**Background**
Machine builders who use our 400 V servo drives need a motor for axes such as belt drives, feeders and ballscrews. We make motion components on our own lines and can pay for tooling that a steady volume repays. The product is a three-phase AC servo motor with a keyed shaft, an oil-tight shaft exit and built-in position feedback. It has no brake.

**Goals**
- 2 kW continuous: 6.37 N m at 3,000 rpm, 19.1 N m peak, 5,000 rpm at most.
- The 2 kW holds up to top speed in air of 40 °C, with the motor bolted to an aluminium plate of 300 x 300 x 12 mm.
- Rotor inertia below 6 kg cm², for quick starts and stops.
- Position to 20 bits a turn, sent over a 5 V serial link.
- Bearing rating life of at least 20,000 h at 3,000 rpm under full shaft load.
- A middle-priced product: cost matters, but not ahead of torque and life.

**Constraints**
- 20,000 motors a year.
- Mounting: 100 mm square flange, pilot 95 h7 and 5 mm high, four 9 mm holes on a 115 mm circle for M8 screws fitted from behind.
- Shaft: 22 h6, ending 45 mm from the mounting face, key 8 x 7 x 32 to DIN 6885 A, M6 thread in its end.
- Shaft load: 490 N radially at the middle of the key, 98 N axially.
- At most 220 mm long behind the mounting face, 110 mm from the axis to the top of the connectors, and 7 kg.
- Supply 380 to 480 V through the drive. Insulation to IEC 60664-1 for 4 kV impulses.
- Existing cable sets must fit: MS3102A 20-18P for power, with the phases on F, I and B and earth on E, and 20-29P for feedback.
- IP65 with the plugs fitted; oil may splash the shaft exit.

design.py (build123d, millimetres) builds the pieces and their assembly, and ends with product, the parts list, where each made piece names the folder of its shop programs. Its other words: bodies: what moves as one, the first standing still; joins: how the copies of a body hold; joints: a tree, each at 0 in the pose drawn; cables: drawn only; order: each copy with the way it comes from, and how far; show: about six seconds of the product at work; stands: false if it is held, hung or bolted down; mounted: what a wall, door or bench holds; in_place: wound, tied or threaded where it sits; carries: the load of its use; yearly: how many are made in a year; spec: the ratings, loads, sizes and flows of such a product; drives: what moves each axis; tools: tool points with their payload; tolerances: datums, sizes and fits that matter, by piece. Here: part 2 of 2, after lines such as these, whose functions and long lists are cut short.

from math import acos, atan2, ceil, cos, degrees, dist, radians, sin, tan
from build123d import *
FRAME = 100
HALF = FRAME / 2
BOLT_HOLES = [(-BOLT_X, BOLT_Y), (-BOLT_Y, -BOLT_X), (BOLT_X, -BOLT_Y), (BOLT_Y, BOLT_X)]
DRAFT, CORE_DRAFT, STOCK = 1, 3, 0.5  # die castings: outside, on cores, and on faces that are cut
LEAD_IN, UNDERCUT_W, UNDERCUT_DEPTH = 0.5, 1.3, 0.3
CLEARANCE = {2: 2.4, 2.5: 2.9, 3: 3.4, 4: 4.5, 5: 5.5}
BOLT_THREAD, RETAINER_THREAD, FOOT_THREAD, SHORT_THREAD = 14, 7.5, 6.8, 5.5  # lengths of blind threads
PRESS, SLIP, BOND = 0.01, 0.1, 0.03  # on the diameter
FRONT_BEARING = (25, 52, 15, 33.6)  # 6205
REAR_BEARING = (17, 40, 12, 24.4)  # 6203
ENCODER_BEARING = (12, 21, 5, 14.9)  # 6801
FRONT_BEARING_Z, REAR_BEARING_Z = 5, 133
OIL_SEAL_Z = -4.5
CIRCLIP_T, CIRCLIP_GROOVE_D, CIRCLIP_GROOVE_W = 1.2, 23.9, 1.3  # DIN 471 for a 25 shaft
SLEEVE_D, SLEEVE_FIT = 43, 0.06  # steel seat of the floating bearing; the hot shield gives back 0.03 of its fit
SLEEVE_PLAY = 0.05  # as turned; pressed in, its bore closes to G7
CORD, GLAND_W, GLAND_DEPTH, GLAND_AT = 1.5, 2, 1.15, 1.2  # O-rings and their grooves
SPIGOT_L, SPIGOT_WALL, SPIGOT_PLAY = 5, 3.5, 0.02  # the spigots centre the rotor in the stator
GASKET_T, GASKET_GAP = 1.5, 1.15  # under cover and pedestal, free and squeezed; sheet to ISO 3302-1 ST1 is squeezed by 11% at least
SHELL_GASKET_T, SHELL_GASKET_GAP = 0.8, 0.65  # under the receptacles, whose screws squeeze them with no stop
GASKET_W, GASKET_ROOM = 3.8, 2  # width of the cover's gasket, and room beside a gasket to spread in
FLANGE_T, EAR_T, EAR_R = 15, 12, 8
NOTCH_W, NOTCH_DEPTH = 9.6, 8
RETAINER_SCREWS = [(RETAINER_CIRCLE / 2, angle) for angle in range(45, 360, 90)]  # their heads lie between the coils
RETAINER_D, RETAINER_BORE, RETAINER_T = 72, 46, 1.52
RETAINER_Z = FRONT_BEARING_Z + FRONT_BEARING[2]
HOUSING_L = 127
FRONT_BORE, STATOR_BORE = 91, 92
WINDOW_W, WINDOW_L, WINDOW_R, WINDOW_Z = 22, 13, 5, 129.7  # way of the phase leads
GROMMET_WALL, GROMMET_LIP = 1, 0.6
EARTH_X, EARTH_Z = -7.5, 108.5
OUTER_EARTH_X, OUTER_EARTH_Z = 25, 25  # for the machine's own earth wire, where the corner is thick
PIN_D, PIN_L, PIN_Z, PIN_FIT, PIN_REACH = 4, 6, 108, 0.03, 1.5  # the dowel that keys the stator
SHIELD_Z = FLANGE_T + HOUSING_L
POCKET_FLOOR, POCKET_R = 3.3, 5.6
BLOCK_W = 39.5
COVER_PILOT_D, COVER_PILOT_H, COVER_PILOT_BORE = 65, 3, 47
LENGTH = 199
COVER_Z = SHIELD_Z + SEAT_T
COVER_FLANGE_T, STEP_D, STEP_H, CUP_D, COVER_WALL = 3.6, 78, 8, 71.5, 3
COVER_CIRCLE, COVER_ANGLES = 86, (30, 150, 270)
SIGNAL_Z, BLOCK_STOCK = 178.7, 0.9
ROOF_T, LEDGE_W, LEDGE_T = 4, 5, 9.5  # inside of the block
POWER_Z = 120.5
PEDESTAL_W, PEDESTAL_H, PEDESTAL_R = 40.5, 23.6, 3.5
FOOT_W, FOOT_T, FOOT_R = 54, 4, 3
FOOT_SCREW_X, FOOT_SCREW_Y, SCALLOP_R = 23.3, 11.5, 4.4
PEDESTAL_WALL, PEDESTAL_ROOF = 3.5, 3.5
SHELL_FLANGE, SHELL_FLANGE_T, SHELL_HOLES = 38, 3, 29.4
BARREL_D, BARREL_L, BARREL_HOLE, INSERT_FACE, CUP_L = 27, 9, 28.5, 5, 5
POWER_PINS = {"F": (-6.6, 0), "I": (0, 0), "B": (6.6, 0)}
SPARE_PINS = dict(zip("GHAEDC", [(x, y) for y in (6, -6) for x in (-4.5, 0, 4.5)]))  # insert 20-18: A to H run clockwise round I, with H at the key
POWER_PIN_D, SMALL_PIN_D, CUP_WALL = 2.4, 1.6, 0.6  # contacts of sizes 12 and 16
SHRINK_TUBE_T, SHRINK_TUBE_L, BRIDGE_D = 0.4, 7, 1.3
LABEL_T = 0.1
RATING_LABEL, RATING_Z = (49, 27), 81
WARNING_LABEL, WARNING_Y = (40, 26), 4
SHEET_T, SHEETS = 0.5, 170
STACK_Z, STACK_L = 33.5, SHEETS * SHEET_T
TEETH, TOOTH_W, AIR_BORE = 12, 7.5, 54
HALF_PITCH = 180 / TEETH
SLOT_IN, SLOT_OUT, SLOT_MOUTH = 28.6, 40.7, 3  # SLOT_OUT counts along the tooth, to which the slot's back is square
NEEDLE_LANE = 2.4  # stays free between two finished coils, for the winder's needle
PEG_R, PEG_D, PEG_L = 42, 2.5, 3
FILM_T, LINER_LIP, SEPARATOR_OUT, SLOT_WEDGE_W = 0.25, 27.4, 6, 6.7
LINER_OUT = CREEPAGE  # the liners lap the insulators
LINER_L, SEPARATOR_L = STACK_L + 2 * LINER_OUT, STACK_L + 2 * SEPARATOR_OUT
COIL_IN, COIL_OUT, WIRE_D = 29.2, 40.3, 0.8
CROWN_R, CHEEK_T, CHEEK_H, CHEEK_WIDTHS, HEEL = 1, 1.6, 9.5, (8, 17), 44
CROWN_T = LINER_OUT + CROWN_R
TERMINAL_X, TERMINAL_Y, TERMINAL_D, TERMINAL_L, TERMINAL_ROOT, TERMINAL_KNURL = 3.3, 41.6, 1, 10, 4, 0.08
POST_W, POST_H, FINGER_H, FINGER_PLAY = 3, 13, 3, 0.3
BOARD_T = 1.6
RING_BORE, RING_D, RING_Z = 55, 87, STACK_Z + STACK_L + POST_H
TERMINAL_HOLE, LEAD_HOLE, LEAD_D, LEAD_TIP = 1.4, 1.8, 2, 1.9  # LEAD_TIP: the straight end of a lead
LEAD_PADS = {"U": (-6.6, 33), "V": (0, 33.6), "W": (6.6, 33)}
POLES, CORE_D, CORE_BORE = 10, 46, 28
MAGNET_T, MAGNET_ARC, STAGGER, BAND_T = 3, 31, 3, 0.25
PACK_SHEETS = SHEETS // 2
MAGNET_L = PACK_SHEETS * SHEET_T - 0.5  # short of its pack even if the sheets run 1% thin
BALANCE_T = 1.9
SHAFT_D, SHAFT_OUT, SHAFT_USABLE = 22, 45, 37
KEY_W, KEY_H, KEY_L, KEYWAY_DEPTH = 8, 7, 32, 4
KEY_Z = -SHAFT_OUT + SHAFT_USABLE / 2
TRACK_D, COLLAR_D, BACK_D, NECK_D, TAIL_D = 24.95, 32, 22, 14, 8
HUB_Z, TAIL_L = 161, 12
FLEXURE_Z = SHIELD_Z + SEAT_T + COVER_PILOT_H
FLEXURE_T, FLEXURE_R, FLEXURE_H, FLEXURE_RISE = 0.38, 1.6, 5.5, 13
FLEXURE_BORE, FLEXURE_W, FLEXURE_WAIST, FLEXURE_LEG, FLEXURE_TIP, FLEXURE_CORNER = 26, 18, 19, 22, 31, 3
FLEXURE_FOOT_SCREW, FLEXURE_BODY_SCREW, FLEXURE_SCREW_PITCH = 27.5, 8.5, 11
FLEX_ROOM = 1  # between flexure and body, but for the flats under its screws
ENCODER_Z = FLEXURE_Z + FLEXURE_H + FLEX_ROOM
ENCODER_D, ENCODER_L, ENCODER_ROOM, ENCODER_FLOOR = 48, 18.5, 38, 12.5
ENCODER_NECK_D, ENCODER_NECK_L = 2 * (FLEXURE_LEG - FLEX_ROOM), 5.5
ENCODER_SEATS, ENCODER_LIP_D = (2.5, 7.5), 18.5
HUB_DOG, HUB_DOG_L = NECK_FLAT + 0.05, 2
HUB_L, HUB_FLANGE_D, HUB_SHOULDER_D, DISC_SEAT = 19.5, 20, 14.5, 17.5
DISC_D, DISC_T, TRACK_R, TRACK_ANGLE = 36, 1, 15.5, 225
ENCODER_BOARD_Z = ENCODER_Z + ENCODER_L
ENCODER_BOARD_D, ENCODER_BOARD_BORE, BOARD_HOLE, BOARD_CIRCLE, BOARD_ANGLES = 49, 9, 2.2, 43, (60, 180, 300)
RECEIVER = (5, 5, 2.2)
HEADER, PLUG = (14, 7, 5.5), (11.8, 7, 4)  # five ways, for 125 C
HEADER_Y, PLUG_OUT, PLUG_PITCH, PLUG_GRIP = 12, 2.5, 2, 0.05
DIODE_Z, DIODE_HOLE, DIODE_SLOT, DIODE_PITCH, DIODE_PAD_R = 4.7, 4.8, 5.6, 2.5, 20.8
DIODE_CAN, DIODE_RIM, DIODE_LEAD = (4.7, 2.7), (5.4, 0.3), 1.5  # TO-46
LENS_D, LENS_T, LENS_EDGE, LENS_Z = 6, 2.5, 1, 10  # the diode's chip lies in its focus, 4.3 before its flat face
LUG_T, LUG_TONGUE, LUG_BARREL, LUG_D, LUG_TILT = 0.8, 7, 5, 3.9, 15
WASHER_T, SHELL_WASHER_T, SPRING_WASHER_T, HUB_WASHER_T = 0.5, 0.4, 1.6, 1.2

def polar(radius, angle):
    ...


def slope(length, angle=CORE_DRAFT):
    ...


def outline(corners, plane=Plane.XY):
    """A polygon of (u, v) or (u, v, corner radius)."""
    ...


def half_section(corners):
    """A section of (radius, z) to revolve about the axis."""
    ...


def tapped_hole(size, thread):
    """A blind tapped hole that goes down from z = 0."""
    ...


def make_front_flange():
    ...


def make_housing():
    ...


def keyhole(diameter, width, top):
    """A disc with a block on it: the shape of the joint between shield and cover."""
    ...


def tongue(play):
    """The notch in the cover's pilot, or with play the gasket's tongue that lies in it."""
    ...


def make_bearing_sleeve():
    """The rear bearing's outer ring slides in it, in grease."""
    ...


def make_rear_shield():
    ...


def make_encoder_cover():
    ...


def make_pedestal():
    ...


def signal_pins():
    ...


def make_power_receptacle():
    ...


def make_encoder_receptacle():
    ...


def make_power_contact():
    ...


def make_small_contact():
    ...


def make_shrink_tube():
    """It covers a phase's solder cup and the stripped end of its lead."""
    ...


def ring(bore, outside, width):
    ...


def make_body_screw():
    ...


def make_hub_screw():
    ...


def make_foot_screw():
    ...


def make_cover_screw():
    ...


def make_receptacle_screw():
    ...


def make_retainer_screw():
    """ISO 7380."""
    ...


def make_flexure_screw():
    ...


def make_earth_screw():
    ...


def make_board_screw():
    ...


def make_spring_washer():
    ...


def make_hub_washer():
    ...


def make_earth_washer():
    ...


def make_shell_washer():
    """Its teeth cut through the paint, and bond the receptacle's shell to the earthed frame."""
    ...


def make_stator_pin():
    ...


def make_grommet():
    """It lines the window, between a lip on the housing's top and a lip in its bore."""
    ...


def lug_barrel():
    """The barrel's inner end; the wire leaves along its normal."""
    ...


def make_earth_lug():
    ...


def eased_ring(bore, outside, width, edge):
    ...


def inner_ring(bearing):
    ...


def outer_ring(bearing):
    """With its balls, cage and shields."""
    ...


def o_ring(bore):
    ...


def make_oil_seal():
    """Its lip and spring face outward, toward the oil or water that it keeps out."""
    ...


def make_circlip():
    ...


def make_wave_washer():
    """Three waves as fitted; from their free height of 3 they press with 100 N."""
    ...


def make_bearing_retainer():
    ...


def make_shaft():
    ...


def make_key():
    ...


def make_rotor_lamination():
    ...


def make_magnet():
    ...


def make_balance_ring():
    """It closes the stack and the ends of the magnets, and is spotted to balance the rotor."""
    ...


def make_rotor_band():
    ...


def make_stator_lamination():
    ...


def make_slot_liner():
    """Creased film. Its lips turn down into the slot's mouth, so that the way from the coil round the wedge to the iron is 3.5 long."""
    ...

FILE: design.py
def separator_span():
    """Along the slot: from the fold, which lies on the wedge, to the ends of the legs."""
    return SLOT_IN + 2 * FILM_T, SLOT_OUT / cos(radians(HALF_PITCH)) - 3 * FILM_T


def make_phase_separator():
    """Folded film. It is pinched into the needle's lane, and springs open against both coils."""
    fold, end = separator_span()
    with BuildPart() as strip:
        with BuildSketch():
            for inset, mode in ((0, Mode.ADD), (FILM_T, Mode.SUBTRACT)):
                with Locations((0, end)):
                    SlotOverall(2 * (end - fold - inset), NEEDLE_LANE - 2 * inset, rotation=90, mode=mode)
            split(bisect_by=Plane.XZ.offset(-end), keep=Keep.TOP)
        extrude(amount=SEPARATOR_L, dir=(0, 0, 1))
    return strip.part


def make_slot_wedge():
    """It shuts the slot's mouth, and fills the liner's floor from wall to wall."""
    with BuildPart() as strip:
        with BuildSketch():
            RectangleRounded(LINER_L, SLOT_WEDGE_W, 1)
        extrude(amount=FILM_T)
    return strip.part


def insulator(cheeks):
    """It lies on the end of the tooth that points along y, between two liners; its cheeks, each as (y, width, thickness, height), stand on their ends."""
    inner, parting = COIL_IN - CHEEK_T, Plane.XY.offset(LINER_OUT)
    with BuildPart() as cap:
        with BuildSketch(parting):
            with Locations((0, inner)):
                Rectangle(TOOTH_W, HEEL - inner, align=(Align.CENTER, Align.MIN))
        extrude(amount=LINER_OUT, both=True, taper=DRAFT)
        split(bisect_by=Plane.XY.offset(CROWN_T), keep=Keep.BOTTOM)
        fillet(cap.edges().group_by(Axis.Z)[-1].filter_by(Axis.Y), CROWN_R - FILM_T)
        for y, width, thickness, height in cheeks:
            with BuildSketch(parting):
                with Locations((0, y)):
                    Rectangle(width, thickness, align=(Align.CENTER, Align.MIN))
            extrude(amount=height - LINER_OUT, taper=DRAFT)
        with BuildSketch():
            with Locations((0, COIL_IN)):
                RectangleRounded(TOOTH_W - 2 * CHEEK_T, COIL_OUT - COIL_IN - 0.5, 0.8, align=(Align.CENTER, Align.MIN))
        extrude(amount=CROWN_T - CHEEK_T, taper=DRAFT, mode=Mode.SUBTRACT)
        with Locations((0, PEG_R, -PEG_L / 2)):
            Cylinder(PEG_D / 2 - 0.03, PEG_L)
        chamfer(cap.edges().group_by(Axis.Z)[0], 0.4)
    return cap.part


def make_tooth_insulator():
    return insulator([(y, width, CHEEK_T, CHEEK_H) for y, width in zip((COIL_IN - CHEEK_T, COIL_OUT), CHEEK_WIDTHS)])


def make_terminal_insulator():
    """The rear one. It takes two terminal pins; the ring board lies on its post and its inner cheek, and the pointed finger leads it onto the pins."""
    block, inner = 2 * (TERMINAL_Y - COIL_OUT), COIL_IN - CHEEK_T
    lean = slope(POST_H - LINER_OUT, DRAFT)
    with BuildPart() as cap:
        add(insulator([(inner, CHEEK_WIDTHS[0], CHEEK_T, POST_H), (COIL_OUT, CHEEK_WIDTHS[1], block, CHEEK_H)]))
        with BuildSketch(Plane.XY.offset(CHEEK_H)):
            with Locations((0, TERMINAL_Y)):
                Rectangle(POST_W, CHEEK_T)
        extrude(amount=POST_H - CHEEK_H, taper=DRAFT)
        with BuildSketch(Plane.XY.offset(POST_H)):
            with Locations((0, inner + CHEEK_T / 2)):
                Rectangle(POST_W, CHEEK_T - 2 * lean)
        extrude(amount=FINGER_H, taper=DRAFT)
        chamfer(cap.edges().group_by(Axis.Z)[-1].filter_by(Axis.Y), POST_W / 3)
        with Locations((-TERMINAL_X, TERMINAL_Y, CHEEK_H), (TERMINAL_X, TERMINAL_Y, CHEEK_H)):
            Cylinder(TERMINAL_D / 2, 2 * TERMINAL_ROOT, mode=Mode.SUBTRACT)
    return cap.part


def make_terminal_pin():
    r, knurl = TERMINAL_D / 2, (TERMINAL_D + TERMINAL_KNURL) / 2
    with BuildPart() as pin:
        revolve(half_section([(0, 0), (r / 2, 0), (knurl, LEAD_IN), (knurl, TERMINAL_ROOT - LEAD_IN), (r, TERMINAL_ROOT), (r, TERMINAL_L - LEAD_IN),
                              (r / 3, TERMINAL_L), (0, TERMINAL_L)]), Axis.Z)
    return pin.part


def make_coil():
    """Fifty turns round the tooth that points along y. All coils are wound the same way, and each end is wrapped twice round the pin on its own side."""
    window_w, window_l, seat = TOOTH_W + 2 * FILM_T, STACK_L + 2 * CROWN_T, STACK_L + CHEEK_H + WIRE_D / 2
    with BuildPart() as coil:
        for y in (COIL_IN, COIL_OUT):
            build = slope(y, HALF_PITCH) - NEEDLE_LANE / 2 / cos(radians(HALF_PITCH)) - window_w / 2
            with BuildSketch(Plane.XZ.offset(-y)):
                with Locations((0, STACK_L / 2)):
                    RectangleRounded(window_w + 2 * build, window_l + 2 * build, CROWN_R + build)
        loft(ruled=True)
        with BuildSketch(Plane.XZ):
            with Locations((0, STACK_L / 2)):
                RectangleRounded(window_w, window_l, CROWN_R)
        extrude(amount=-HALF, mode=Mode.SUBTRACT)
        for x in (-TERMINAL_X, TERMINAL_X):
            with BuildSketch(Plane((x, TERMINAL_Y - TERMINAL_D / 2 - WIRE_D / 2, seat + WIRE_D), z_dir=(0, -4, -3))):
                Circle(WIRE_D / 2)
            extrude(amount=5 * WIRE_D)
            with Locations((x, TERMINAL_Y, seat)):
                add(ring(TERMINAL_D, TERMINAL_D + 2 * WIRE_D, 2 * WIRE_D))
    return coil.part


def ring_board_bore():
    """With a notch for the finger of each terminal insulator."""
    with BuildSketch() as bore:
        Circle(RING_BORE / 2)
        with PolarLocations(RING_BORE / 2, TEETH):
            RectangleRounded(2 * (COIL_IN + FINGER_PLAY) - RING_BORE, POST_W + FINGER_PLAY, 0.6)
    return bore.sketch


def make_ring_board():
    with BuildPart() as board:
        with BuildSketch():
            Circle(RING_D / 2)
            add(ring_board_bore(), mode=Mode.SUBTRACT)
            with PolarLocations(0, TEETH):
                with Locations((-TERMINAL_X, TERMINAL_Y), (TERMINAL_X, TERMINAL_Y)):
                    Circle(TERMINAL_HOLE / 2, mode=Mode.SUBTRACT)
            with Locations(*LEAD_PADS.values()):
                Circle(LEAD_HOLE / 2, mode=Mode.SUBTRACT)
        extrude(amount=BOARD_T)
    return board.part


def make_pedestal_gasket():
    """One opening fits round the grommet's lip, which holds it in place; the other clears the earth lug and the stator's pin."""
    inside, lip, web = PEDESTAL_W / 2 - PEDESTAL_WALL, GROMMET_LIP + SLIP / 2, 3.2
    window = POWER_Z - WINDOW_Z
    bar = window + WINDOW_L / 2 + lip + web
    with BuildPart() as gasket:
        with BuildSketch():
            RectangleRounded(PEDESTAL_W, PEDESTAL_W, PEDESTAL_R)
            with Locations((0, window)):
                RectangleRounded(WINDOW_W + 2 * lip, WINDOW_L + 2 * lip, WINDOW_R + lip, mode=Mode.SUBTRACT)
            with Locations((0, (bar + inside) / 2)):
                RectangleRounded(2 * inside, inside - bar, 3, mode=Mode.SUBTRACT)
        extrude(amount=GASKET_T)
    return gasket.part


def make_cover_gasket():
    """It hangs on the shield's pilot, and its tongue keeps it from turning."""
    bore = COVER_PILOT_D + 2 * SLIP
    with BuildPart() as gasket:
        with BuildSketch():
            add(keyhole(bore + 2 * GASKET_W, BLOCK_W - 0.3, HALF - 0.4))
            add(keyhole(bore, BLOCK_W - 2 * COVER_WALL - 0.7, HALF - ROOF_T), mode=Mode.SUBTRACT)
            add(tongue(2 * SLIP))
        extrude(amount=GASKET_T)
    return gasket.part


def make_receptacle_gasket():
    with BuildPart() as gasket:
        with BuildSketch():
            RectangleRounded(SHELL_FLANGE, SHELL_FLANGE, (SHELL_FLANGE - SHELL_HOLES) / 2)
            Circle(BARREL_HOLE / 2, mode=Mode.SUBTRACT)
            with GridLocations(SHELL_HOLES, SHELL_HOLES, 2, 2):
                Circle(CLEARANCE[3] / 2, mode=Mode.SUBTRACT)
        extrude(amount=SHELL_GASKET_T)
    return gasket.part


def label(size):
    with BuildPart() as film:
        with BuildSketch():
            RectangleRounded(*size, 1)
        extrude(amount=LABEL_T)
    return film.part


def make_rating_label():
    return label(RATING_LABEL)


def make_warning_label():
    return label(WARNING_LABEL)


def encoder_body_bore():
    """From the front face to the rear face."""
    r, lip = (ENCODER_BEARING[1] + BOND) / 2, ENCODER_LIP_D / 2
    return [(lip, 0), (lip, ENCODER_SEATS[0]), (r, ENCODER_SEATS[0]), (r, ENCODER_FLOOR - 0.3), (r + 0.3, ENCODER_FLOOR),
            (ENCODER_ROOM / 2, ENCODER_FLOOR), (ENCODER_ROOM / 2, ENCODER_L)]


def encoder_flat(side):
    """The flat for one of the flexure's arms, about the middle of its two screws."""
    return Plane((0, side * FLEXURE_LEG, FLEXURE_BODY_SCREW), x_dir=(1, 0, 0), z_dir=(0, side, 0))


def make_encoder_body():
    rim, neck = ENCODER_D / 2, ENCODER_NECK_D / 2
    with BuildPart() as body:
        revolve(half_section([*encoder_body_bore(), (rim, ENCODER_L), (rim, ENCODER_NECK_L), (neck, ENCODER_NECK_L), (neck, 0)]), Axis.Z)
        for side in (1, -1):
            split(bisect_by=encoder_flat(side), keep=Keep.BOTTOM)
            with Locations(encoder_flat(side)):
                with GridLocations(FLEXURE_SCREW_PITCH, 1, 2, 1):
                    add(tapped_hole(3, SHORT_THREAD), mode=Mode.SUBTRACT)
        # the light's way, the seat of the lens, and a slot for the diode's rim and wires
        with Locations(polar(TRACK_R, TRACK_ANGLE)):
            Hole(DIODE_HOLE / 2)
            with Locations((0, 0, LENS_Z)):
                Cylinder(LENS_D / 2 + SLIP / 2, LENS_T, align=(Align.CENTER, Align.CENTER, Align.MIN), mode=Mode.SUBTRACT)
        with BuildSketch():
            with Locations(polar((TRACK_R + rim) / 2, TRACK_ANGLE)):
                SlotCenterToCenter(rim - TRACK_R, DIODE_SLOT, rotation=TRACK_ANGLE)
        extrude(amount=DIODE_Z + DIODE_RIM[1], mode=Mode.SUBTRACT)
        with Locations(*[(*polar(BOARD_CIRCLE / 2, angle), ENCODER_L) for angle in BOARD_ANGLES]):
            add(tapped_hole(2, SHORT_THREAD), mode=Mode.SUBTRACT)
    return body.part


def hub_profile():
    """From the front face to the rear face."""
    r, shoulder, spigot = (ENCODER_BEARING[0] + PRESS) / 2, ENCODER_Z + ENCODER_FLOOR - HUB_Z, (ENCODER_BEARING[0] - BOND) / 2
    return [(r - 0.3, -HUB_DOG_L), (r - 0.3, 0), (r, 0.6), (r, shoulder), (HUB_SHOULDER_D / 2, shoulder), (HUB_SHOULDER_D / 2, shoulder + 1), (HUB_FLANGE_D / 2, shoulder + 1),
            (HUB_FLANGE_D / 2, DISC_SEAT), (spigot, DISC_SEAT), (spigot, HUB_L - 0.3), (spigot - 0.3, HUB_L)]


def hub_bore():
    """From the front face to the floor."""
    r = TAIL_D / 2
    return [(r + 0.3, -HUB_DOG_L), (r + 0.3, 0), (r, 0.3), (r, TAIL_L + 1)]


def make_encoder_hub():
    """Its dog lies on the flat of the shaft's neck: it goes on one way only, and can't turn when its screw is tightened."""
    through = CLEARANCE[4] / 2
    with BuildPart() as hub:
        revolve(half_section([*hub_profile(), (through, HUB_L), (through, TAIL_L + 1), *hub_bore()[::-1]]), Axis.Z)
        with Locations((0, HUB_DOG, 0)):
            Box(HUB_FLANGE_D, HUB_FLANGE_D, HUB_DOG_L, align=(Align.CENTER, Align.MAX, Align.MAX), mode=Mode.SUBTRACT)
    return hub.part


def make_code_disc():
    return eased_ring(ENCODER_BEARING[0], DISC_D, DISC_T, 0.15)


def flexure_plate(x, y):
    """A cross that reaches so far, with webs between its arms."""
    side = FLEXURE_W / 2
    quarter = [(x, side), (FLEXURE_WAIST, side, FLEXURE_R), (side, FLEXURE_WAIST, FLEXURE_R), (side, y)]
    half = quarter + [(-c[0], *c[1:]) for c in quarter[::-1]]
    return half + [(-c[0], -c[1], *c[2:]) for c in half]


def make_flexure():
    """Two legs stand on the shield and give along x, two arms hold the body and give along y, and the plate between them gives along the axis.
    In turning all are loaded edgewise: 3900 N m/rad, so that the encoder rings at 2 kHz."""
    leg, top, inner, outer = FLEXURE_LEG, FLEXURE_H, FLEXURE_R, FLEXURE_R + FLEXURE_T

    def mirrored(upper, lower):
        return upper + [(-c[0], *c[1:]) for c in upper[::-1] + lower[::-1]] + lower

    legs = mirrored([(FLEXURE_TIP, FLEXURE_T), (leg + FLEXURE_T, FLEXURE_T, inner), (leg + FLEXURE_T, top, outer)],
                    [(leg, top - FLEXURE_T, inner), (leg, 0, outer), (FLEXURE_TIP, 0)])
    arms = mirrored([(leg, top + FLEXURE_RISE), (leg, top, inner)], [(leg + FLEXURE_T, top - FLEXURE_T, outer), (leg + FLEXURE_T, top + FLEXURE_RISE)])
    with BuildPart() as flexure:
        extrude(outline(legs, Plane.XZ), FLEXURE_W / 2, both=True)
        fillet(flexure.edges().filter_by(Axis.Z).filter_by(lambda edge: edge.center().Z < FLEXURE_T), FLEXURE_CORNER)
        extrude(outline(arms, Plane.YZ), FLEXURE_W / 2, both=True)
        fillet(flexure.edges().group_by(Axis.Z)[-1].filter_by(Axis.Y), FLEXURE_CORNER)
        extrude(outline(flexure_plate(leg - inner, leg - inner), Plane.XY.offset(top)), FLEXURE_T, dir=(0, 0, -1))
        Hole(FLEXURE_BORE / 2)
        with GridLocations(2 * FLEXURE_FOOT_SCREW, FLEXURE_SCREW_PITCH, 2, 2):
            Hole(CLEARANCE[3] / 2)
        with Locations(Plane.XZ.shift_origin((0, 0, top + FLEX_ROOM + FLEXURE_BODY_SCREW))):
            with GridLocations(FLEXURE_SCREW_PITCH, 1, 2, 1):
                Hole(CLEARANCE[3] / 2)
    return flexure.part


def make_encoder_board():
    with BuildPart() as board:
        with BuildSketch():
            Circle(ENCODER_BOARD_D / 2)
            Circle(ENCODER_BOARD_BORE / 2, mode=Mode.SUBTRACT)
            with Locations(*[polar(BOARD_CIRCLE / 2, angle) for angle in BOARD_ANGLES]):
                Circle(BOARD_HOLE / 2, mode=Mode.SUBTRACT)
        extrude(amount=BOARD_T)
    return board.part


def make_light_source():
    (can, height), (rim, rim_t) = DIODE_CAN, DIODE_RIM
    with BuildPart() as diode:
        revolve(half_section([(0, 0), (rim / 2, 0), (rim / 2, rim_t), (can / 2, rim_t), (can / 2, height, 0.3), (0, height)]), Axis.Z)
        with BuildSketch():
            with GridLocations(DIODE_PITCH, 1, 2, 1):
                Circle(0.45 / 2)
        extrude(amount=-DIODE_LEAD)
    return diode.part


def make_lens():
    """It makes the light parallel within 0.7 degrees: across the gap of 0.3 the shadow of a line blurs by a sixth of the pitch."""
    with BuildPart() as lens:
        with BuildSketch(Plane.XZ):
            with BuildLine():
                Polyline((0, LENS_T), (0, 0), (LENS_D / 2, 0), (LENS_D / 2, LENS_EDGE))
                TangentArc((0, LENS_T), (LENS_D / 2, LENS_EDGE), tangent=(1, 0))
            make_face()
        revolve(axis=Axis.Z)
    return lens.part


def make_receiver():
    with BuildPart() as chip:
        Box(*RECEIVER, align=(Align.CENTER, Align.CENTER, Align.MAX))
    return chip.part


def make_encoder_header():
    with BuildPart() as header:
        Box(*HEADER, align=(Align.CENTER, Align.CENTER, Align.MIN))
        with Locations((0, PLUG_OUT, HEADER[2] / 2)):
            add(plug_body(-PLUG_GRIP), mode=Mode.SUBTRACT)
    return header.part


def plug_body(oversize):
    width, length, height = PLUG
    with BuildPart() as plug:
        Box(width + oversize, length, height + oversize)
        with Locations((0, 0, height / 2)):  # polarising rib
            Box(4, length, 0.8)
    return plug.part


def make_encoder_plug():
    return plug_body(0)


MOTOR = Pos(0, 0, HALF) * Rot(90, 0, 0)
FORWARD, UPRIGHT = Rot(180, 0, 0), Rot(-90, 0, 0)
FRONT, REAR, UP, DOWN = (0, 1, 0), (0, -1, 0), (0, 0, 1), (0, 0, -1)


def at(z, x=0, y=0, turn=0):
    return MOTOR * Pos(x, y, z) * Rot(0, 0, turn)


def point(place, x=0, y=0, z=0):
    return list((place * Pos(x, y, z)).position)


def across(angle):
    """The way out from the axis at that angle."""
    x, y = polar(1, angle)
    return x, 0, y


PEDESTAL = at(POWER_Z, 0, HALF) * UPRIGHT
POWER_SEAT = PEDESTAL * Pos(0, 0, PEDESTAL_H + SHELL_GASKET_GAP)
SIGNAL_SEAT = at(SIGNAL_Z, 0, HALF + SHELL_GASKET_GAP) * UPRIGHT
EARTH_TURN = degrees(atan2(SPARE_PINS["E"][1] - POWER_Z + EARTH_Z, SPARE_PINS["E"][0] - EARTH_X))  # the lug points at pin E
EARTH = at(EARTH_Z, EARTH_X, HALF) * UPRIGHT * Rot(0, 0, EARTH_TURN)
LUG = EARTH * Pos(0, 0, WASHER_T)
OUTER_EARTH = at(OUTER_EARTH_Z, OUTER_EARTH_X, HALF) * UPRIGHT
DIODE = at(ENCODER_Z + DIODE_Z, *polar(TRACK_R, TRACK_ANGLE), TRACK_ANGLE + 90)
SOCKET = at(ENCODER_BOARD_Z + BOARD_T, 0, HEADER_Y)
SQUEEZED = Pos(0, 0, (GASKET_GAP - GASKET_T) / 2)
SHELL_SQUEEZED = Pos(0, 0, -(SHELL_GASKET_GAP + SHELL_GASKET_T) / 2)
SHELL_SCREWS = [seat * place * Pos(0, 0, SHELL_FLANGE_T) for seat in (POWER_SEAT, SIGNAL_SEAT) for place in GridLocations(SHELL_HOLES, SHELL_HOLES, 2, 2)]
ARM_SCREWS = [at(ENCODER_Z) * encoder_flat(side).location * Pos(x * FLEXURE_SCREW_PITCH / 2, 0, FLEXURE_T) for side in (1, -1) for x in (1, -1)]
LEG_SCREWS = [at(FLEXURE_Z + FLEXURE_T) * place for place in GridLocations(2 * FLEXURE_FOOT_SCREW, FLEXURE_SCREW_PITCH, 2, 2)]
TOOTH_TURNS = [2 * HALF_PITCH * k for k in range(TEETH)]
POLE_TURNS = [360 / POLES * k for k in range(POLES)]
MAGNET_PLACES = [(z, turn + side * STAGGER / 2) for z, side in ((STACK_Z, -1), (STACK_Z + STACK_L - MAGNET_L, 1)) for turn in POLE_TURNS]
GLAND = GLAND_AT + GLAND_W / 2

if __name__ == "__main__":
    stator_sheet, rotor_sheet, magnet, coil = make_stator_lamination(), make_rotor_lamination(), make_magnet(), make_coil()
    front_insulator, rear_insulator, terminal_pin = make_tooth_insulator(), make_terminal_insulator(), make_terminal_pin()
    liner, separator, wedge = make_slot_liner(), make_phase_separator(), make_slot_wedge()
    shrink_tube, shell_washer, earth_washer = make_shrink_tube(), make_shell_washer(), make_earth_washer()
    body_screw, foot_screw, cover_screw = make_body_screw(), make_foot_screw(), make_cover_screw()
    receptacle_screw, retainer_screw, earth_screw = make_receptacle_screw(), make_retainer_screw(), make_earth_screw()
    flexure_screw, board_screw, spring_washer = make_flexure_screw(), make_board_screw(), make_spring_washer()
    power_contact, small_contact, shell_gasket = make_power_contact(), make_small_contact(), make_receptacle_gasket()
    assembly = Compound(children=[
        at(0) * make_front_flange(),  # Front flange-1
        at(FLANGE_T) * make_housing(),  # Housing-1
        at(SHIELD_Z) * make_rear_shield(),  # Rear shield-1
        at(COVER_Z) * make_encoder_cover(),  # Encoder cover-1
        PEDESTAL * make_pedestal(),  # Pedestal-1
        at(RATING_Z, 0, HALF) * UPRIGHT * make_rating_label(),  # Rating label-1
        at(LENGTH, 0, WARNING_Y) * make_warning_label(),  # Warning label-1
        *[at(STACK_Z + k * SHEET_T) * stator_sheet for k in range(SHEETS)],  # Stator lamination
        *[at(STACK_Z - LINER_OUT, turn=turn + HALF_PITCH) * liner for turn in TOOTH_TURNS],  # Slot liner
        *[at(STACK_Z, turn=turn) * Rot(0, 180, 0) * front_insulator for turn in TOOTH_TURNS],  # Tooth insulator
        *[at(STACK_Z + STACK_L, turn=turn) * rear_insulator for turn in TOOTH_TURNS],  # Terminal insulator
        *[at(STACK_Z + STACK_L + CHEEK_H - TERMINAL_ROOT, turn=turn) * Pos(side * TERMINAL_X, TERMINAL_Y) * terminal_pin
          for turn in TOOTH_TURNS for side in (1, -1)],  # Terminal pin
        *[at(STACK_Z, turn=turn) * coil for turn in TOOTH_TURNS],  # Coil
        *[at(STACK_Z - SEPARATOR_OUT, turn=turn + HALF_PITCH) * separator for turn in TOOTH_TURNS],  # Phase separator
        *[at(STACK_Z + STACK_L / 2, turn=turn + HALF_PITCH) * Pos(0, SLOT_IN + FILM_T) * UPRIGHT * Rot(0, 0, 90) * wedge for turn in TOOTH_TURNS],  # Slot wedge
        at(RING_Z) * make_ring_board(),  # Ring board-1
        at(PIN_Z, 0, STATOR_BORE / 2 - PIN_REACH) * UPRIGHT * make_stator_pin(),  # Stator pin-1
        at(WINDOW_Z) * make_grommet(),  # Grommet-1
        at(0) * make_shaft(),  # Shaft-1
        at(KEY_Z, 0, SHAFT_D / 2 - KEYWAY_DEPTH) * make_key(),  # Key-1
        *[at(STACK_Z + k * SHEET_T) * rotor_sheet for k in range(PACK_SHEETS)],  # Rotor lamination
        *[at(STACK_Z + (k + 1) * SHEET_T) * Rot(0, 180, 0) * rotor_sheet for k in range(PACK_SHEETS, SHEETS)],  # Rotor lamination
        *[at(z, turn=turn) * magnet for z, turn in MAGNET_PLACES],  # Magnet
        *[at(z) * make_balance_ring() for z in (STACK_Z - BALANCE_T, STACK_Z + STACK_L)],  # Balance ring
        at(STACK_Z) * make_rotor_band(),  # Rotor band-1
        at(FRONT_BEARING_Z) * inner_ring(FRONT_BEARING),  # Front bearing inner ring-1
        at(FRONT_BEARING_Z) * outer_ring(FRONT_BEARING),  # Front bearing outer ring-1
        at(REAR_BEARING_Z) * inner_ring(REAR_BEARING),  # Rear bearing inner ring-1
        at(REAR_BEARING_Z) * outer_ring(REAR_BEARING),  # Rear bearing outer ring-1
        at(REAR_BEARING_Z) * make_bearing_sleeve(),  # Bearing sleeve-1
        at(RETAINER_Z) * make_bearing_retainer(),  # Bearing retainer-1
        at(FRONT_BEARING_Z - CIRCLIP_T) * make_circlip(),  # Circlip-1
        at(REAR_BEARING_Z + REAR_BEARING[2]) * make_wave_washer(),  # Wave washer-1
        at(OIL_SEAL_Z) * make_oil_seal(),  # Oil seal-1
        at(FLANGE_T + GLAND) * o_ring(FRONT_BORE - 2 * CORD + 0.5),  # Front O-ring-1
        at(SHIELD_Z - GLAND) * o_ring(STATOR_BORE - 2 * CORD + 0.5),  # Rear O-ring-1
        at(COVER_Z) * SQUEEZED * make_cover_gasket(),  # Cover gasket-1
        PEDESTAL * SQUEEZED * make_pedestal_gasket(),  # Pedestal gasket-1
        *[seat * SHELL_SQUEEZED * shell_gasket for seat in (POWER_SEAT, SIGNAL_SEAT)],  # Receptacle gasket
        POWER_SEAT * make_power_receptacle(),  # Power receptacle-1
        SIGNAL_SEAT * make_encoder_receptacle(),  # Encoder receptacle-1
        *[POWER_SEAT * Pos(x, y) * power_contact for x, y in POWER_PINS.values()],  # Power contact
        *[POWER_SEAT * Pos(x, y) * small_contact for x, y in SPARE_PINS.values()],  # Small contact
        *[SIGNAL_SEAT * Pos(x, y) * small_contact for x, y in signal_pins().values()],  # Signal contact
        *[POWER_SEAT * Pos(x, y, -BARREL_L - SHRINK_TUBE_L) * shrink_tube for x, y in POWER_PINS.values()],  # Shrink tube
        LUG * make_earth_lug(),  # Earth lug-1
        *[place * earth_washer for place in (EARTH, LUG * Pos(0, 0, LUG_T), OUTER_EARTH)],  # Earth washer
        *[place * earth_screw for place in (LUG * Pos(0, 0, LUG_T + WASHER_T), OUTER_EARTH * Pos(0, 0, WASHER_T))],  # Earth screw
        at(FLEXURE_Z) * make_flexure(),  # Flexure-1
        at(ENCODER_Z) * make_encoder_body(),  # Encoder body-1
        at(HUB_Z) * make_encoder_hub(),  # Encoder hub-1
        at(HUB_Z + DISC_SEAT) * make_code_disc(),  # Code disc-1
        *[at(ENCODER_Z + z) * inner_ring(ENCODER_BEARING) for z in ENCODER_SEATS],  # Encoder bearing inner ring
        *[at(ENCODER_Z + z) * outer_ring(ENCODER_BEARING) for z in ENCODER_SEATS],  # Encoder bearing outer ring
        DIODE * make_light_source(),  # Light source-1
        at(ENCODER_Z + LENS_Z, *polar(TRACK_R, TRACK_ANGLE)) * make_lens(),  # Lens-1
        at(ENCODER_BOARD_Z) * make_encoder_board(),  # Encoder board-1
        at(ENCODER_BOARD_Z, *polar(TRACK_R, TRACK_ANGLE), TRACK_ANGLE) * make_receiver(),  # Receiver-1
        SOCKET * make_encoder_header(),  # Encoder header-1
        SOCKET * Pos(0, PLUG_OUT, HEADER[2] / 2) * make_encoder_plug(),  # Encoder plug-1
        at(HUB_Z + HUB_L) * make_hub_washer(),  # Hub washer-1
        at(HUB_Z + HUB_L + HUB_WASHER_T) * make_hub_screw(),  # Hub screw-1
        *[at(ENCODER_BOARD_Z + BOARD_T, *polar(BOARD_CIRCLE / 2, angle)) * board_screw for angle in BOARD_ANGLES],  # Board screw
        *[place * flexure_screw for place in ARM_SCREWS + LEG_SCREWS],  # Flexure screw
        *[at(NOTCH_DEPTH - SPRING_WASHER_T, x, y) * spring_washer for x, y in BOLT_HOLES],  # Spring washer
        *[at(SHIELD_Z + POCKET_FLOOR, x, y) * spring_washer for x, y in BOLT_HOLES],  # Spring washer
        *[at(NOTCH_DEPTH - SPRING_WASHER_T, x, y) * FORWARD * body_screw for x, y in BOLT_HOLES],  # Body screw

        *[at(SHIELD_Z + POCKET_FLOOR + SPRING_WASHER_T, x, y) * body_screw for x, y in BOLT_HOLES],  # Body screw
        *[at(RETAINER_Z + RETAINER_T, *polar(*screw)) * retainer_screw for screw in RETAINER_SCREWS],  # Retainer screw
        *[at(COVER_Z + COVER_FLANGE_T, *polar(COVER_CIRCLE / 2, angle)) * cover_screw for angle in COVER_ANGLES],  # Cover screw
        *[PEDESTAL * place * Pos(0, 0, FOOT_T) * foot_screw for place in GridLocations(2 * FOOT_SCREW_X, 2 * FOOT_SCREW_Y, 2, 2)],  # Foot screw
        *[place * shell_washer for place in SHELL_SCREWS],  # Shell washer
        *[place * Pos(0, 0, SHELL_WASHER_T) * receptacle_screw for place in SHELL_SCREWS],  # Receptacle screw
    ])


def copies(name, last, first=1):
    return [f"{name}-{k}" for k in range(first, last + 1)]


def put(names, way, travel):
    return {"put": [names] if isinstance(names, str) else names, "from": way, "travel": travel}


def made(name, material, finish, **more):
    return {name: {"folder": name.lower().replace(" ", "_"), "material": material, "finish": finish, **more}}


def bought(name, what, finish=None, **more):
    return {name: {"bought": what, **({"finish": finish} if finish else {}), **more}}


def fit(diameter, z, band):
    return {"at": [diameter / 2, 0, z], "size": band}


def wire(diameter, colour, *through):
    return {"d": diameter, "finish": f"{colour} plastic", "through": [["frame", spot, list(way)] for spot, way in through]}


def solder_cup(seat, pin):
    return point(seat, *pin, -BARREL_L - CUP_L), UP


def phase_lead(phase, pin, colour):
    """Its stripped end stands through the ring board; it leaves at 45 degrees, lies on the board, and rises straight to the window."""
    x, y = LEAD_PADS[phase]
    rise, cup = (BOARD_T + LEAD_D) / 2, HALF + PEDESTAL_H + SHELL_GASKET_GAP - BARREL_L - CUP_L
    z, run = RING_Z + BOARD_T + LEAD_D / 2, rise / tan(radians(45 / 2))
    middle = point(MOTOR, 1.2 * x, (RING_D / 2 + cup) / 2, (z + POWER_Z) / 2)  # the outer two bow round the earth lead
    return wire(LEAD_D, colour, *[(point(MOTOR, x, y - tip, z - rise - tip), (0, -1, 1)) for tip in (LEAD_TIP, 0)], (point(MOTOR, x, y + run, z), UP),
                (point(MOTOR, x, RING_D / 2, z), UP), (middle, (0, 4, 1)), solder_cup(POWER_SEAT, POWER_PINS[pin]))


def earth_lead():
    barrel = LUG * lug_barrel().location
    return wire(LEAD_D, "green", *[(point(barrel, z=LUG_BARREL + run), Plane(barrel).z_dir) for run in (0, LEAD_TIP)], solder_cup(POWER_SEAT, SPARE_PINS["E"]))


def earth_bridge():
    """Bare wire from cup to cup, so that two small contacts share the earth."""
    (x0, y), (x1, _), cup = SPARE_PINS["E"], SPARE_PINS["D"], SMALL_PIN_D / 2 + CUP_WALL
    z = -BARREL_L - CUP_L / 2
    return {**wire(BRIDGE_D, "grey", (point(POWER_SEAT, x0 + cup, y, z), (1, 0, 0)), (point(POWER_SEAT, x1 - cup, y, z), (1, 0, 0))), "finish": "tin"}


def signal_wire(way, pin, colour):
    x, z = (way - 2) * PLUG_PITCH, HEADER[2] / 2
    return wire(0.9, colour, (point(SOCKET, x, PLUG_OUT + PLUG[1] / 2, z), UP), (point(SOCKET, x, ENCODER_D / 2 - HEADER_Y - 2, z), UP),
                solder_cup(SIGNAL_SEAT, signal_pins()[pin]))


def diode_wire(side, colour):
    outward, inward, bend = across(TRACK_ANGLE), across(TRACK_ANGLE + 180), 2.4
    rim, top = DIODE_PAD_R + 2 * bend - TRACK_R, ENCODER_L + BOARD_T - DIODE_Z
    x, low = side * DIODE_PITCH / 2, -DIODE_LEAD - bend
    return wire(0.7, colour, (point(DIODE, x, 0, -DIODE_LEAD), FRONT), (point(DIODE, x, -bend, low), outward),
                (point(DIODE, x, bend - rim, low), outward), (point(DIODE, x, -rim, -DIODE_LEAD), REAR), (point(DIODE, x, -rim, top), REAR),
                (point(DIODE, x, bend - rim, top + bend), inward), (point(DIODE, x, 2 * bend - rim, top), FRONT))


BLACK = "#1f201e paint"
POWER_PLUG, SIGNAL_PLUG = "MS3102A20-18P receptacle 500 V 23 A", "MS3102A20-29P receptacle"
STATOR_SHEETS, ROTOR_SHEETS = copies("Stator lamination", SHEETS), copies("Rotor lamination", SHEETS)
PACKS = {"front pack": ROTOR_SHEETS[:PACK_SHEETS], "rear pack": ROTOR_SHEETS[PACK_SHEETS:]}
POWER_UNIT = ["Power receptacle-1", *copies("Power contact", 3), *copies("Small contact", 6)]
SIGNAL_UNIT = ["Encoder receptacle-1", *copies("Signal contact", 17)]

product = {
    "name": "AC servo motor, 100 mm frame",
    "yearly": 20000,
    "pieces": {
        **made("Front flange", "aluminium A380", BLACK),
        **made("Housing", "aluminium 6063-T6", BLACK),  # bare under both earth screws, with the earth sign stamped beside the outer one
        **made("Rear shield", "aluminium A380", BLACK),
        **made("Encoder cover", "aluminium A380", BLACK),
        **made("Pedestal", "aluminium A380", BLACK),
        **made("Shaft", "steel C45", "steel"),  # the oil seal's track is induction-hardened to 55 HRC and ground
        # both are of one grade of strip, with an insulating phosphate coat
        **made("Stator lamination", "electrical steel M400-50A", "steel"),
        **made("Rotor lamination", "electrical steel M400-50A", "steel"),
        **made("Balance ring", "aluminium 5052-H32", "aluminium"),
        **made("Tooth insulator", "PBT-GF30 V0", "#e6dcc0 plastic"),
        **made("Terminal insulator", "PBT-GF30 V0", "#e6dcc0 plastic"),
        **made("Slot liner", "PET", "#efe9d8 plastic"),
        **made("Slot wedge", "PET", "#efe9d8 plastic"),
        **made("Phase separator", "PET", "#efe9d8 plastic"),
        **made("Bearing sleeve", "steel C45", "steel"),
        **made("Ring board", "FR4", "green plastic"),
        **made("Bearing retainer", "steel C45", "zinc steel"),
        **made("Cover gasket", "silicone", "black rubber"),  # 50 Shore A
        **made("Pedestal gasket", "silicone", "black rubber"),  # 50 Shore A
        **made("Encoder body", "aluminium 6061-T6", "aluminium"),
        **made("Encoder hub", "stainless steel 303", "stainless steel"),
        **made("Flexure", "stainless spring steel 301", "stainless steel", flexible=True),
        **made("Encoder board", "FR4", "green plastic"),
        **made("Rating label", "PET", "white plastic"),
        **made("Warning label", "PET", "white plastic"),
        **bought("Coil", "enamelled copper winding wire 0.8 mm, class F, 50 turns", "copper", material="copper", grams=51),  # only the wire is bought; the maker winds it
        **bought("Terminal pin", "bobbin terminal pin 1 x 10, knurled root, tinned", "tin", material="phosphor bronze"),
        **bought("Magnet", "NdFeB arc magnet N42SH, R23 x R26 x 42, nickel plated", "nickel", material="neodymium", grams=12.5),
        **bought("Rotor band", "aramid fabric tape, wound wet with epoxy", "#c9a845 plastic", material="fabric", grams=5),
        **bought("Key", "parallel key DIN 6885 A 8x7x32", "steel", material="steel"),
        # all bearings are ordered with steel shields on both sides
        **bought("Front bearing inner ring", "BEARING 6205"),
        **bought("Front bearing outer ring", "BEARING 6205"),
        **bought("Rear bearing inner ring", "BEARING 6203"),
        **bought("Rear bearing outer ring", "BEARING 6203"),
        **bought("Encoder bearing inner ring", "BEARING 6801"),
        **bought("Encoder bearing outer ring", "BEARING 6801"),
        **bought("Circlip", "circlip DIN 471 25x1.2", "blackened steel", material="spring steel", flexible=True),
        **bought("Wave washer", "wave spring washer 33x39x0.5, free height 3, for bearing preload", "blackened steel", material="spring steel", flexible=True),
        **bought("Oil seal", "radial shaft seal DIN 3760 A 25x40x7 FKM", "black rubber", material="rubber FKM", grams=8),
        **bought("Front O-ring", "ORING 88x1.5", "black rubber", material="rubber FKM"),
        **bought("Rear O-ring", "ORING 89x1.5", "black rubber", material="rubber FKM"),
        **bought("Receptacle gasket", "silicone flange gasket for MS3102 shell size 20, 0.8 mm", "black rubber", material="silicone"),
        **bought("Grommet", "open oval grommet for a 22 x 13 hole in a 4 mm wall", "black rubber", material="silicone"),
        **bought("Stator pin", "ISO2338 4x6"),
        **bought("Power receptacle", POWER_PLUG, BLACK, material="aluminium", grams=30),
        **bought("Power contact", POWER_PLUG, "silver", material="brass"),
        **bought("Small contact", POWER_PLUG, "silver", material="brass"),
        **bought("Encoder receptacle", SIGNAL_PLUG, BLACK, material="aluminium", grams=30),
        **bought("Signal contact", SIGNAL_PLUG, "silver", material="brass"),
        **bought("Shrink tube", "heat-shrink tube 6/2 with adhesive, 600 V, 125 C", "black plastic", material="polyolefin", grams=0.1),
        **bought("Earth lug", "ring terminal DIN 46234 4-2.5", "tin", material="copper"),
        **bought("Code disc", "chrome on glass code disc 36x12x1, 2048 lines with pole tracks", "clear", material="glass"),
        **bought("Light source", "point-source infrared LED 850 nm 20 mA, emitter 0.15, TO-46 with flat window, 125 C", "nickel", material="steel", grams=0.3),
        **bought("Lens", "aspheric collimating lens 6 x 2.5, focal length 6", "clear", material="glass"),
        **bought("Receiver", "encoder photodiode array with mask and amplifiers, sine and cosine 2 V to 400 kHz, 3.3 V, 125 C", "black plastic", material="epoxy", grams=0.2),
        **bought("Encoder header", "right-angle surface-mount header, 5 ways, 2 mm pitch, friction lock, 125 C", "#e6dcc0 plastic", material="PA6", grams=0.5),
        **bought("Encoder plug", "crimp plug for the encoder header, 5 ways, 2 mm pitch, 125 C", "white plastic", material="PA6", grams=0.3),
        **bought("Spring washer", "spring washer DIN 7980 5", "blackened steel", material="spring steel"),
        **bought("Hub washer", "spring washer DIN 7980 4", "blackened steel", material="spring steel"),
        **bought("Earth washer", "serrated lock washer DIN 6798 A 4.3", "zinc steel", material="spring steel"),
        **bought("Shell washer", "serrated lock washer DIN 6798 A 3.2", "blackened steel", material="spring steel"),
        **bought("Earth screw", "ISO7045 M4x6"),
        **bought("Receptacle screw", "ISO7045 M3x8", "blackened steel"),  # fitted dry, since they carry the shells' earth
        **bought("Body screw", "ISO4762 M5x16", "blackened steel"),
        # the screws from here on come coated with thread locker
        **bought("Foot screw", "ISO4762 M3x10", "blackened steel"),
        **bought("Cover screw", "ISO4762 M2.5x8", "blackened steel"),
        **bought("Retainer screw", "ISO7380 M3x8"),
        **bought("Flexure screw", "ISO7045 M3x5"),
        **bought("Board screw", "ISO7045 M2x6"),
        **bought("Hub screw", "ISO4762 M4x16"),
    },
    "bodies": {
        "frame": ["Housing-1"],
        "rotor": ["Shaft-1", "Key-1", *ROTOR_SHEETS, *copies("Balance ring", 2), *copies("Magnet", 2 * POLES), "Rotor band-1", "Circlip-1",
                  "Front bearing inner ring-1", "Rear bearing inner ring-1", "Encoder hub-1", "Code disc-1", "Hub washer-1", "Hub screw-1",
                  *copies("Encoder bearing inner ring", 2)],
    },
    "joins": [
        # the sheets are stacked in their dies, and bonded into packs there by dots of glue
        *[[a, b, "glue"] for pack in (STATOR_SHEETS, *PACKS.values()) for a, b in zip(pack, pack[1:])],
        # the stator is shrunk into the heated housing, with retaining compound
        *[[sheet, "Housing-1", "press"] for sheet in STATOR_SHEETS[ceil(UNDERCUT_W / SHEET_T):]],
        ["Stator pin-1", "Housing-1", "press"],
        *[[sheet, "Shaft-1", "press"] for sheet in ROTOR_SHEETS + copies("Balance ring", 2)],
        # the impregnating varnish bonds the winding
        *[[f"Coil-{k + 1}", f"{name}-{k + 1}", "glue"] for k in range(TEETH) for name in ("Slot liner", "Phase separator", "Tooth insulator", "Terminal insulator")],
        *[[f"Slot wedge-{k + 1}", f"Slot liner-{k + 1}", "glue"] for k in range(TEETH)],
        *[[name, STATOR_SHEETS[0], "glue"] for name in copies("Tooth insulator", TEETH)],
        *[[name, STATOR_SHEETS[-1], "glue"] for name in copies("Terminal insulator", TEETH)],
        *[[f"Terminal pin-{k + 1}", other, how] for k in range(2 * TEETH)
          for other, how in ((f"Terminal insulator-{k // 2 + 1}", "press"), (f"Coil-{k // 2 + 1}", "solder"), ("Ring board-1", "solder"))],
        *[[f"Shrink tube-{k}", f"Power contact-{k}", "glue"] for k in (1, 2, 3)],
        *[[f"Magnet-{k + 1}", f"Balance ring-{k // POLES + 1}", "glue"] for k in range(2 * POLES)],
        *[[name, "Rotor band-1", "glue"] for name in copies("Magnet", 2 * POLES)],
        ["Key-1", "Shaft-1", "press"],
        ["Circlip-1", "Shaft-1", "snap"],
        ["Front bearing inner ring-1", "Shaft-1", "press"],
        ["Rear bearing inner ring-1", "Shaft-1", "press"],
        ["Oil seal-1", "Front flange-1", "press"],
        ["Bearing sleeve-1", "Rear shield-1", "press"],
        *[[name, "Encoder hub-1", "press"] for name in copies("Encoder bearing inner ring", 2)],
        *[[name, "Encoder body-1", "glue"] for name in copies("Encoder bearing outer ring", 2)],  # in a jig that sets the disc's height, and so its gap
        ["Code disc-1", "Encoder hub-1", "glue"],  # with its index at the dog; the final test stores what is left of its angle to the magnets in the board's memory
        ["Lens-1", "Encoder body-1", "glue"],
        ["Light source-1", "Encoder body-1", "glue"],
        ["Receiver-1", "Encoder board-1", "solder"],
        ["Encoder header-1", "Encoder board-1", "solder"],
        ["Encoder plug-1", "Encoder header-1", "press"],  # its contacts and friction lock hold it, and it pulls out by hand
        ["Rating label-1", "Housing-1", "glue"],
        ["Warning label-1", "Encoder cover-1", "glue"],
    ],
    "joints": [{"name": "shaft", "type": "hinge", "on": "frame", "moves": "rotor", "at": point(MOTOR, z=FRONT_BEARING_Z), "axis": FRONT}],
    "drives": [{"joint": "shaft", "by": ["Coil-1", "Magnet-1"], "rated": 6.37, "peak": 19.1, "speed": 30000, "brake": False}],
    "tools": [{"on": "Shaft-1", "at": point(MOTOR, z=KEY_Z), "payload_kg": 50}],
    # Supplies, both from the drive in its cabinet, which has the fuses and the overload trip, and where the stop button cuts the phases:
    #   U, V, W: 400 V class inverter, 7.1 A rated, 21.3 A peak; pins F, I, B, 1.3 mm2 leads, ring board, twelve coils in star
    #   earth: pins E and D, 1.3 mm2 lead, ring lug on the housing; pedestal and cover by their bare rims, both shells by their toothed washers
    #   second earth: a fixed wire from the machine, under the outer earth screw
    #   5 V, 0.1 A: pins S and R, plug, encoder board, whose 3.3 V regulator feeds receiver, light source, comparators, controller and transceiver
    #   position: RS-485 on pins A and B; shield on pin L
    # The leads are 50 longer than drawn and lie folded under the receptacles, so that these and the cover lift clear
    "cables": [
        phase_lead("U", "F", "red"), phase_lead("V", "I", "white"), phase_lead("W", "B", "black"),
        earth_lead(), earth_bridge(),
        *[signal_wire(way, pin, colour) for way, (pin, colour) in enumerate(zip("LSRAB", ("grey", "red", "black", "blue", "purple")))],
        diode_wire(1, "red"), diode_wire(-1, "black"),
    ],
    "order": [
        *[{"group": f"terminal {k + 1}", "steps": [{"put": [f"Terminal insulator-{k + 1}"]}, put(copies("Terminal pin", 2 * k + 2, 2 * k + 1), REAR, 10)]}
          for k in range(TEETH)],
        {"group": "stator", "steps": [
            {"put": STATOR_SHEETS[:1]},
            *[put(sheet, REAR, 5) for sheet in STATOR_SHEETS[1:]],
            put(copies("Slot liner", TEETH), REAR, LINER_L + 5),
            put(copies("Tooth insulator", TEETH), FRONT, 10),
            *[put(f"@terminal {k + 1}", REAR, 10) for k in range(TEETH)],
            *[{"put": [name], "in_place": "wound"} for name in copies("Coil", TEETH)],
            put(copies("Slot wedge", TEETH), FRONT, STACK_L + 20),
            put(copies("Phase separator", TEETH), FRONT, STACK_L + 20),
            put("Ring board-1", REAR, 10),
        ]},
        *[{"group": name, "steps": [{"put": pack[:1]}, *[put(sheet, REAR, 5) for sheet in pack[1:]]]} for name, pack in PACKS.items()],
        {"group": "rotor", "steps": [
            {"put": ["Shaft-1"]},
            *[put(name, REAR, HUB_Z + TAIL_L - STACK_Z + 5) for name in ("Balance ring-1", "@front pack", "@rear pack", "Balance ring-2")],
            *[put(f"Magnet-{k + 1}", across(turn), 10) for k, (_, turn) in enumerate(MAGNET_PLACES)],
            {"put": ["Rotor band-1"], "in_place": "wound"},
            put(["Rear bearing inner ring-1", "Rear bearing outer ring-1"], REAR, 45),
        ]},
        {"group": "drive end", "steps": [
            {"put": ["Front flange-1"]},
            put(["Front bearing inner ring-1", "Front bearing outer ring-1"], REAR, 20),
            put("Bearing retainer-1", REAR, 10),
            put(copies("Retainer screw", 4), REAR, 15),
            put("Front O-ring-1", REAR, 10),
            put("@rotor", REAR, 75),
            put("Circlip-1", FRONT, 55),
            put("Oil seal-1", FRONT, 55),
        ]},
        {"group": "rear end", "steps": [{"put": ["Rear shield-1"]}, put("Bearing sleeve-1", FRONT, 20), put("Rear O-ring-1", FRONT, 10), put("Wave washer-1", FRONT, 20)]},
        {"group": "hub", "steps": [
            {"put": ["Encoder hub-1"]},
            put(["Encoder bearing inner ring-2", "Encoder bearing outer ring-2"], FRONT, 20),
            put(["Encoder bearing inner ring-1", "Encoder bearing outer ring-1"], FRONT, 15),
            put("Code disc-1", REAR, 10),
        ]},
        {"group": "board", "steps": [{"put": ["Encoder board-1"]}, put("Receiver-1", FRONT, 10), put("Encoder header-1", REAR, 10)]},
        {"group": "encoder", "steps": [
            {"put": ["Encoder body-1"]},
            put("Light source-1", FRONT, 15),
            put("Lens-1", REAR, 15),
            put("@hub", REAR, 25),
            put("@board", REAR, 10),
            put(copies("Board screw", 3), REAR, 10),
            put("Flexure-1", FRONT, 20),
            put(copies("Flexure screw", 2), UP, 12),
            put(copies("Flexure screw", 4, 3), DOWN, 12),
        ]},
        {"group": "cover", "steps": [
            {"put": ["Encoder cover-1"]},
            put("Receptacle gasket-2", UP, 10), put(SIGNAL_UNIT, UP, 20), put(copies("Shell washer", 8, 5), UP, 25), put(copies("Receptacle screw", 8, 5), UP, 30),
        ]},
        {"group": "power receptacle", "steps": [{"put": POWER_UNIT}, put(copies("Shrink tube", 3), DOWN, 10)]},
        {"put": ["Housing-1"]},
        put("Stator pin-1", UP, 10),
        put("@stator", REAR, HOUSING_L),  # its notch finds the round pin, and runs along it while the housing is hot
        put("Grommet-1", UP, 10),
        put("@drive end", FRONT, LENGTH),
        put(copies("Spring washer", 4), FRONT, 15),
        put(copies("Body screw", 4), FRONT, 30),
        put("@rear end", REAR, 45),
        put(copies("Spring washer", 8, 5), REAR, 15),
        put(copies("Body screw", 8, 5), REAR, 30),
        put("Pedestal gasket-1", UP, 10),
        put("Earth washer-1", UP, 10), put("Earth lug-1", UP, 10), put("Earth washer-2", UP, 10), put("Earth screw-1", UP, 12),
        put("Earth washer-3", UP, 10), put("Earth screw-2", UP, 12),
        put("Pedestal-1", UP, 10), put(copies("Foot screw", 4), UP, 35),
        put("Receptacle gasket-1", UP, 10), put("@power receptacle", UP, 20), put(copies("Shell washer", 4), UP, 25), put(copies("Receptacle screw", 4), UP, 30),
        put("@encoder", REAR, 20), put("Hub washer-1", REAR, 10), put("Hub screw-1", REAR, 30), put(copies("Flexure screw", 8, 5), REAR, 35),
        put("Encoder plug-1", UP, 15),
        put("Cover gasket-1", REAR, 40), put("@cover", REAR, 40), put(copies("Cover screw", 3), REAR, 50),
        put("Key-1", UP, 10), put("Rating label-1", UP, 10), put("Warning label-1", REAR, 10),
    ],
    "show": [{"move": {"shaft": 90}, "seconds": 1}, {"move": {"shaft": -180}, "seconds": 1.5}, {"move": {"shaft": 1440}, "seconds": 3.5, "steady": True}],
    # the fits that centre the rotor, and those that leave the rear bearing free to slide
    "tolerances": {
        "Front flange": {"features": [fit(FRONT_BORE - SPIGOT_PLAY, FLANGE_T + SPIGOT_L - 2 * LEAD_IN, "h7")]},
        "Rear shield": {"features": [fit(STATOR_BORE - SPIGOT_PLAY, 2 * LEAD_IN - SPIGOT_L, "h7"), fit(SLEEVE_D, 0, "JS6")]},
        "Bearing sleeve": {"features": [fit(SLEEVE_D + SLEEVE_FIT, REAR_BEARING[2] / 2, "js6"), fit(REAR_BEARING[1] + SLEEVE_PLAY, REAR_BEARING[2] / 2, "JS6")]},
    },
    "carries": [{"on": ["Shaft-1"], "newtons": 490}],
    "stands": False,
    "mounted": ["Front flange-1"],
    "spec": {
        "grams": 6200,
        "size": [FRAME, LENGTH + SHAFT_OUT, 146],
        "mates": [["Front flange-1", "PCD 115"], ["Shaft-1", "M6"]],
        "volts": 400, "watts": 2000, "ip": 65,
        "loads": [{"on": "Shaft-1", "newtons": 490, "way": DOWN, "at": point(MOTOR, z=KEY_Z)},
                  {"on": "Shaft-1", "newtons": 98, "way": REAR, "at": point(MOTOR, z=-SHAFT_OUT)},
                  {"joint": "shaft", "newton_metres": 19.1}],
    },
}
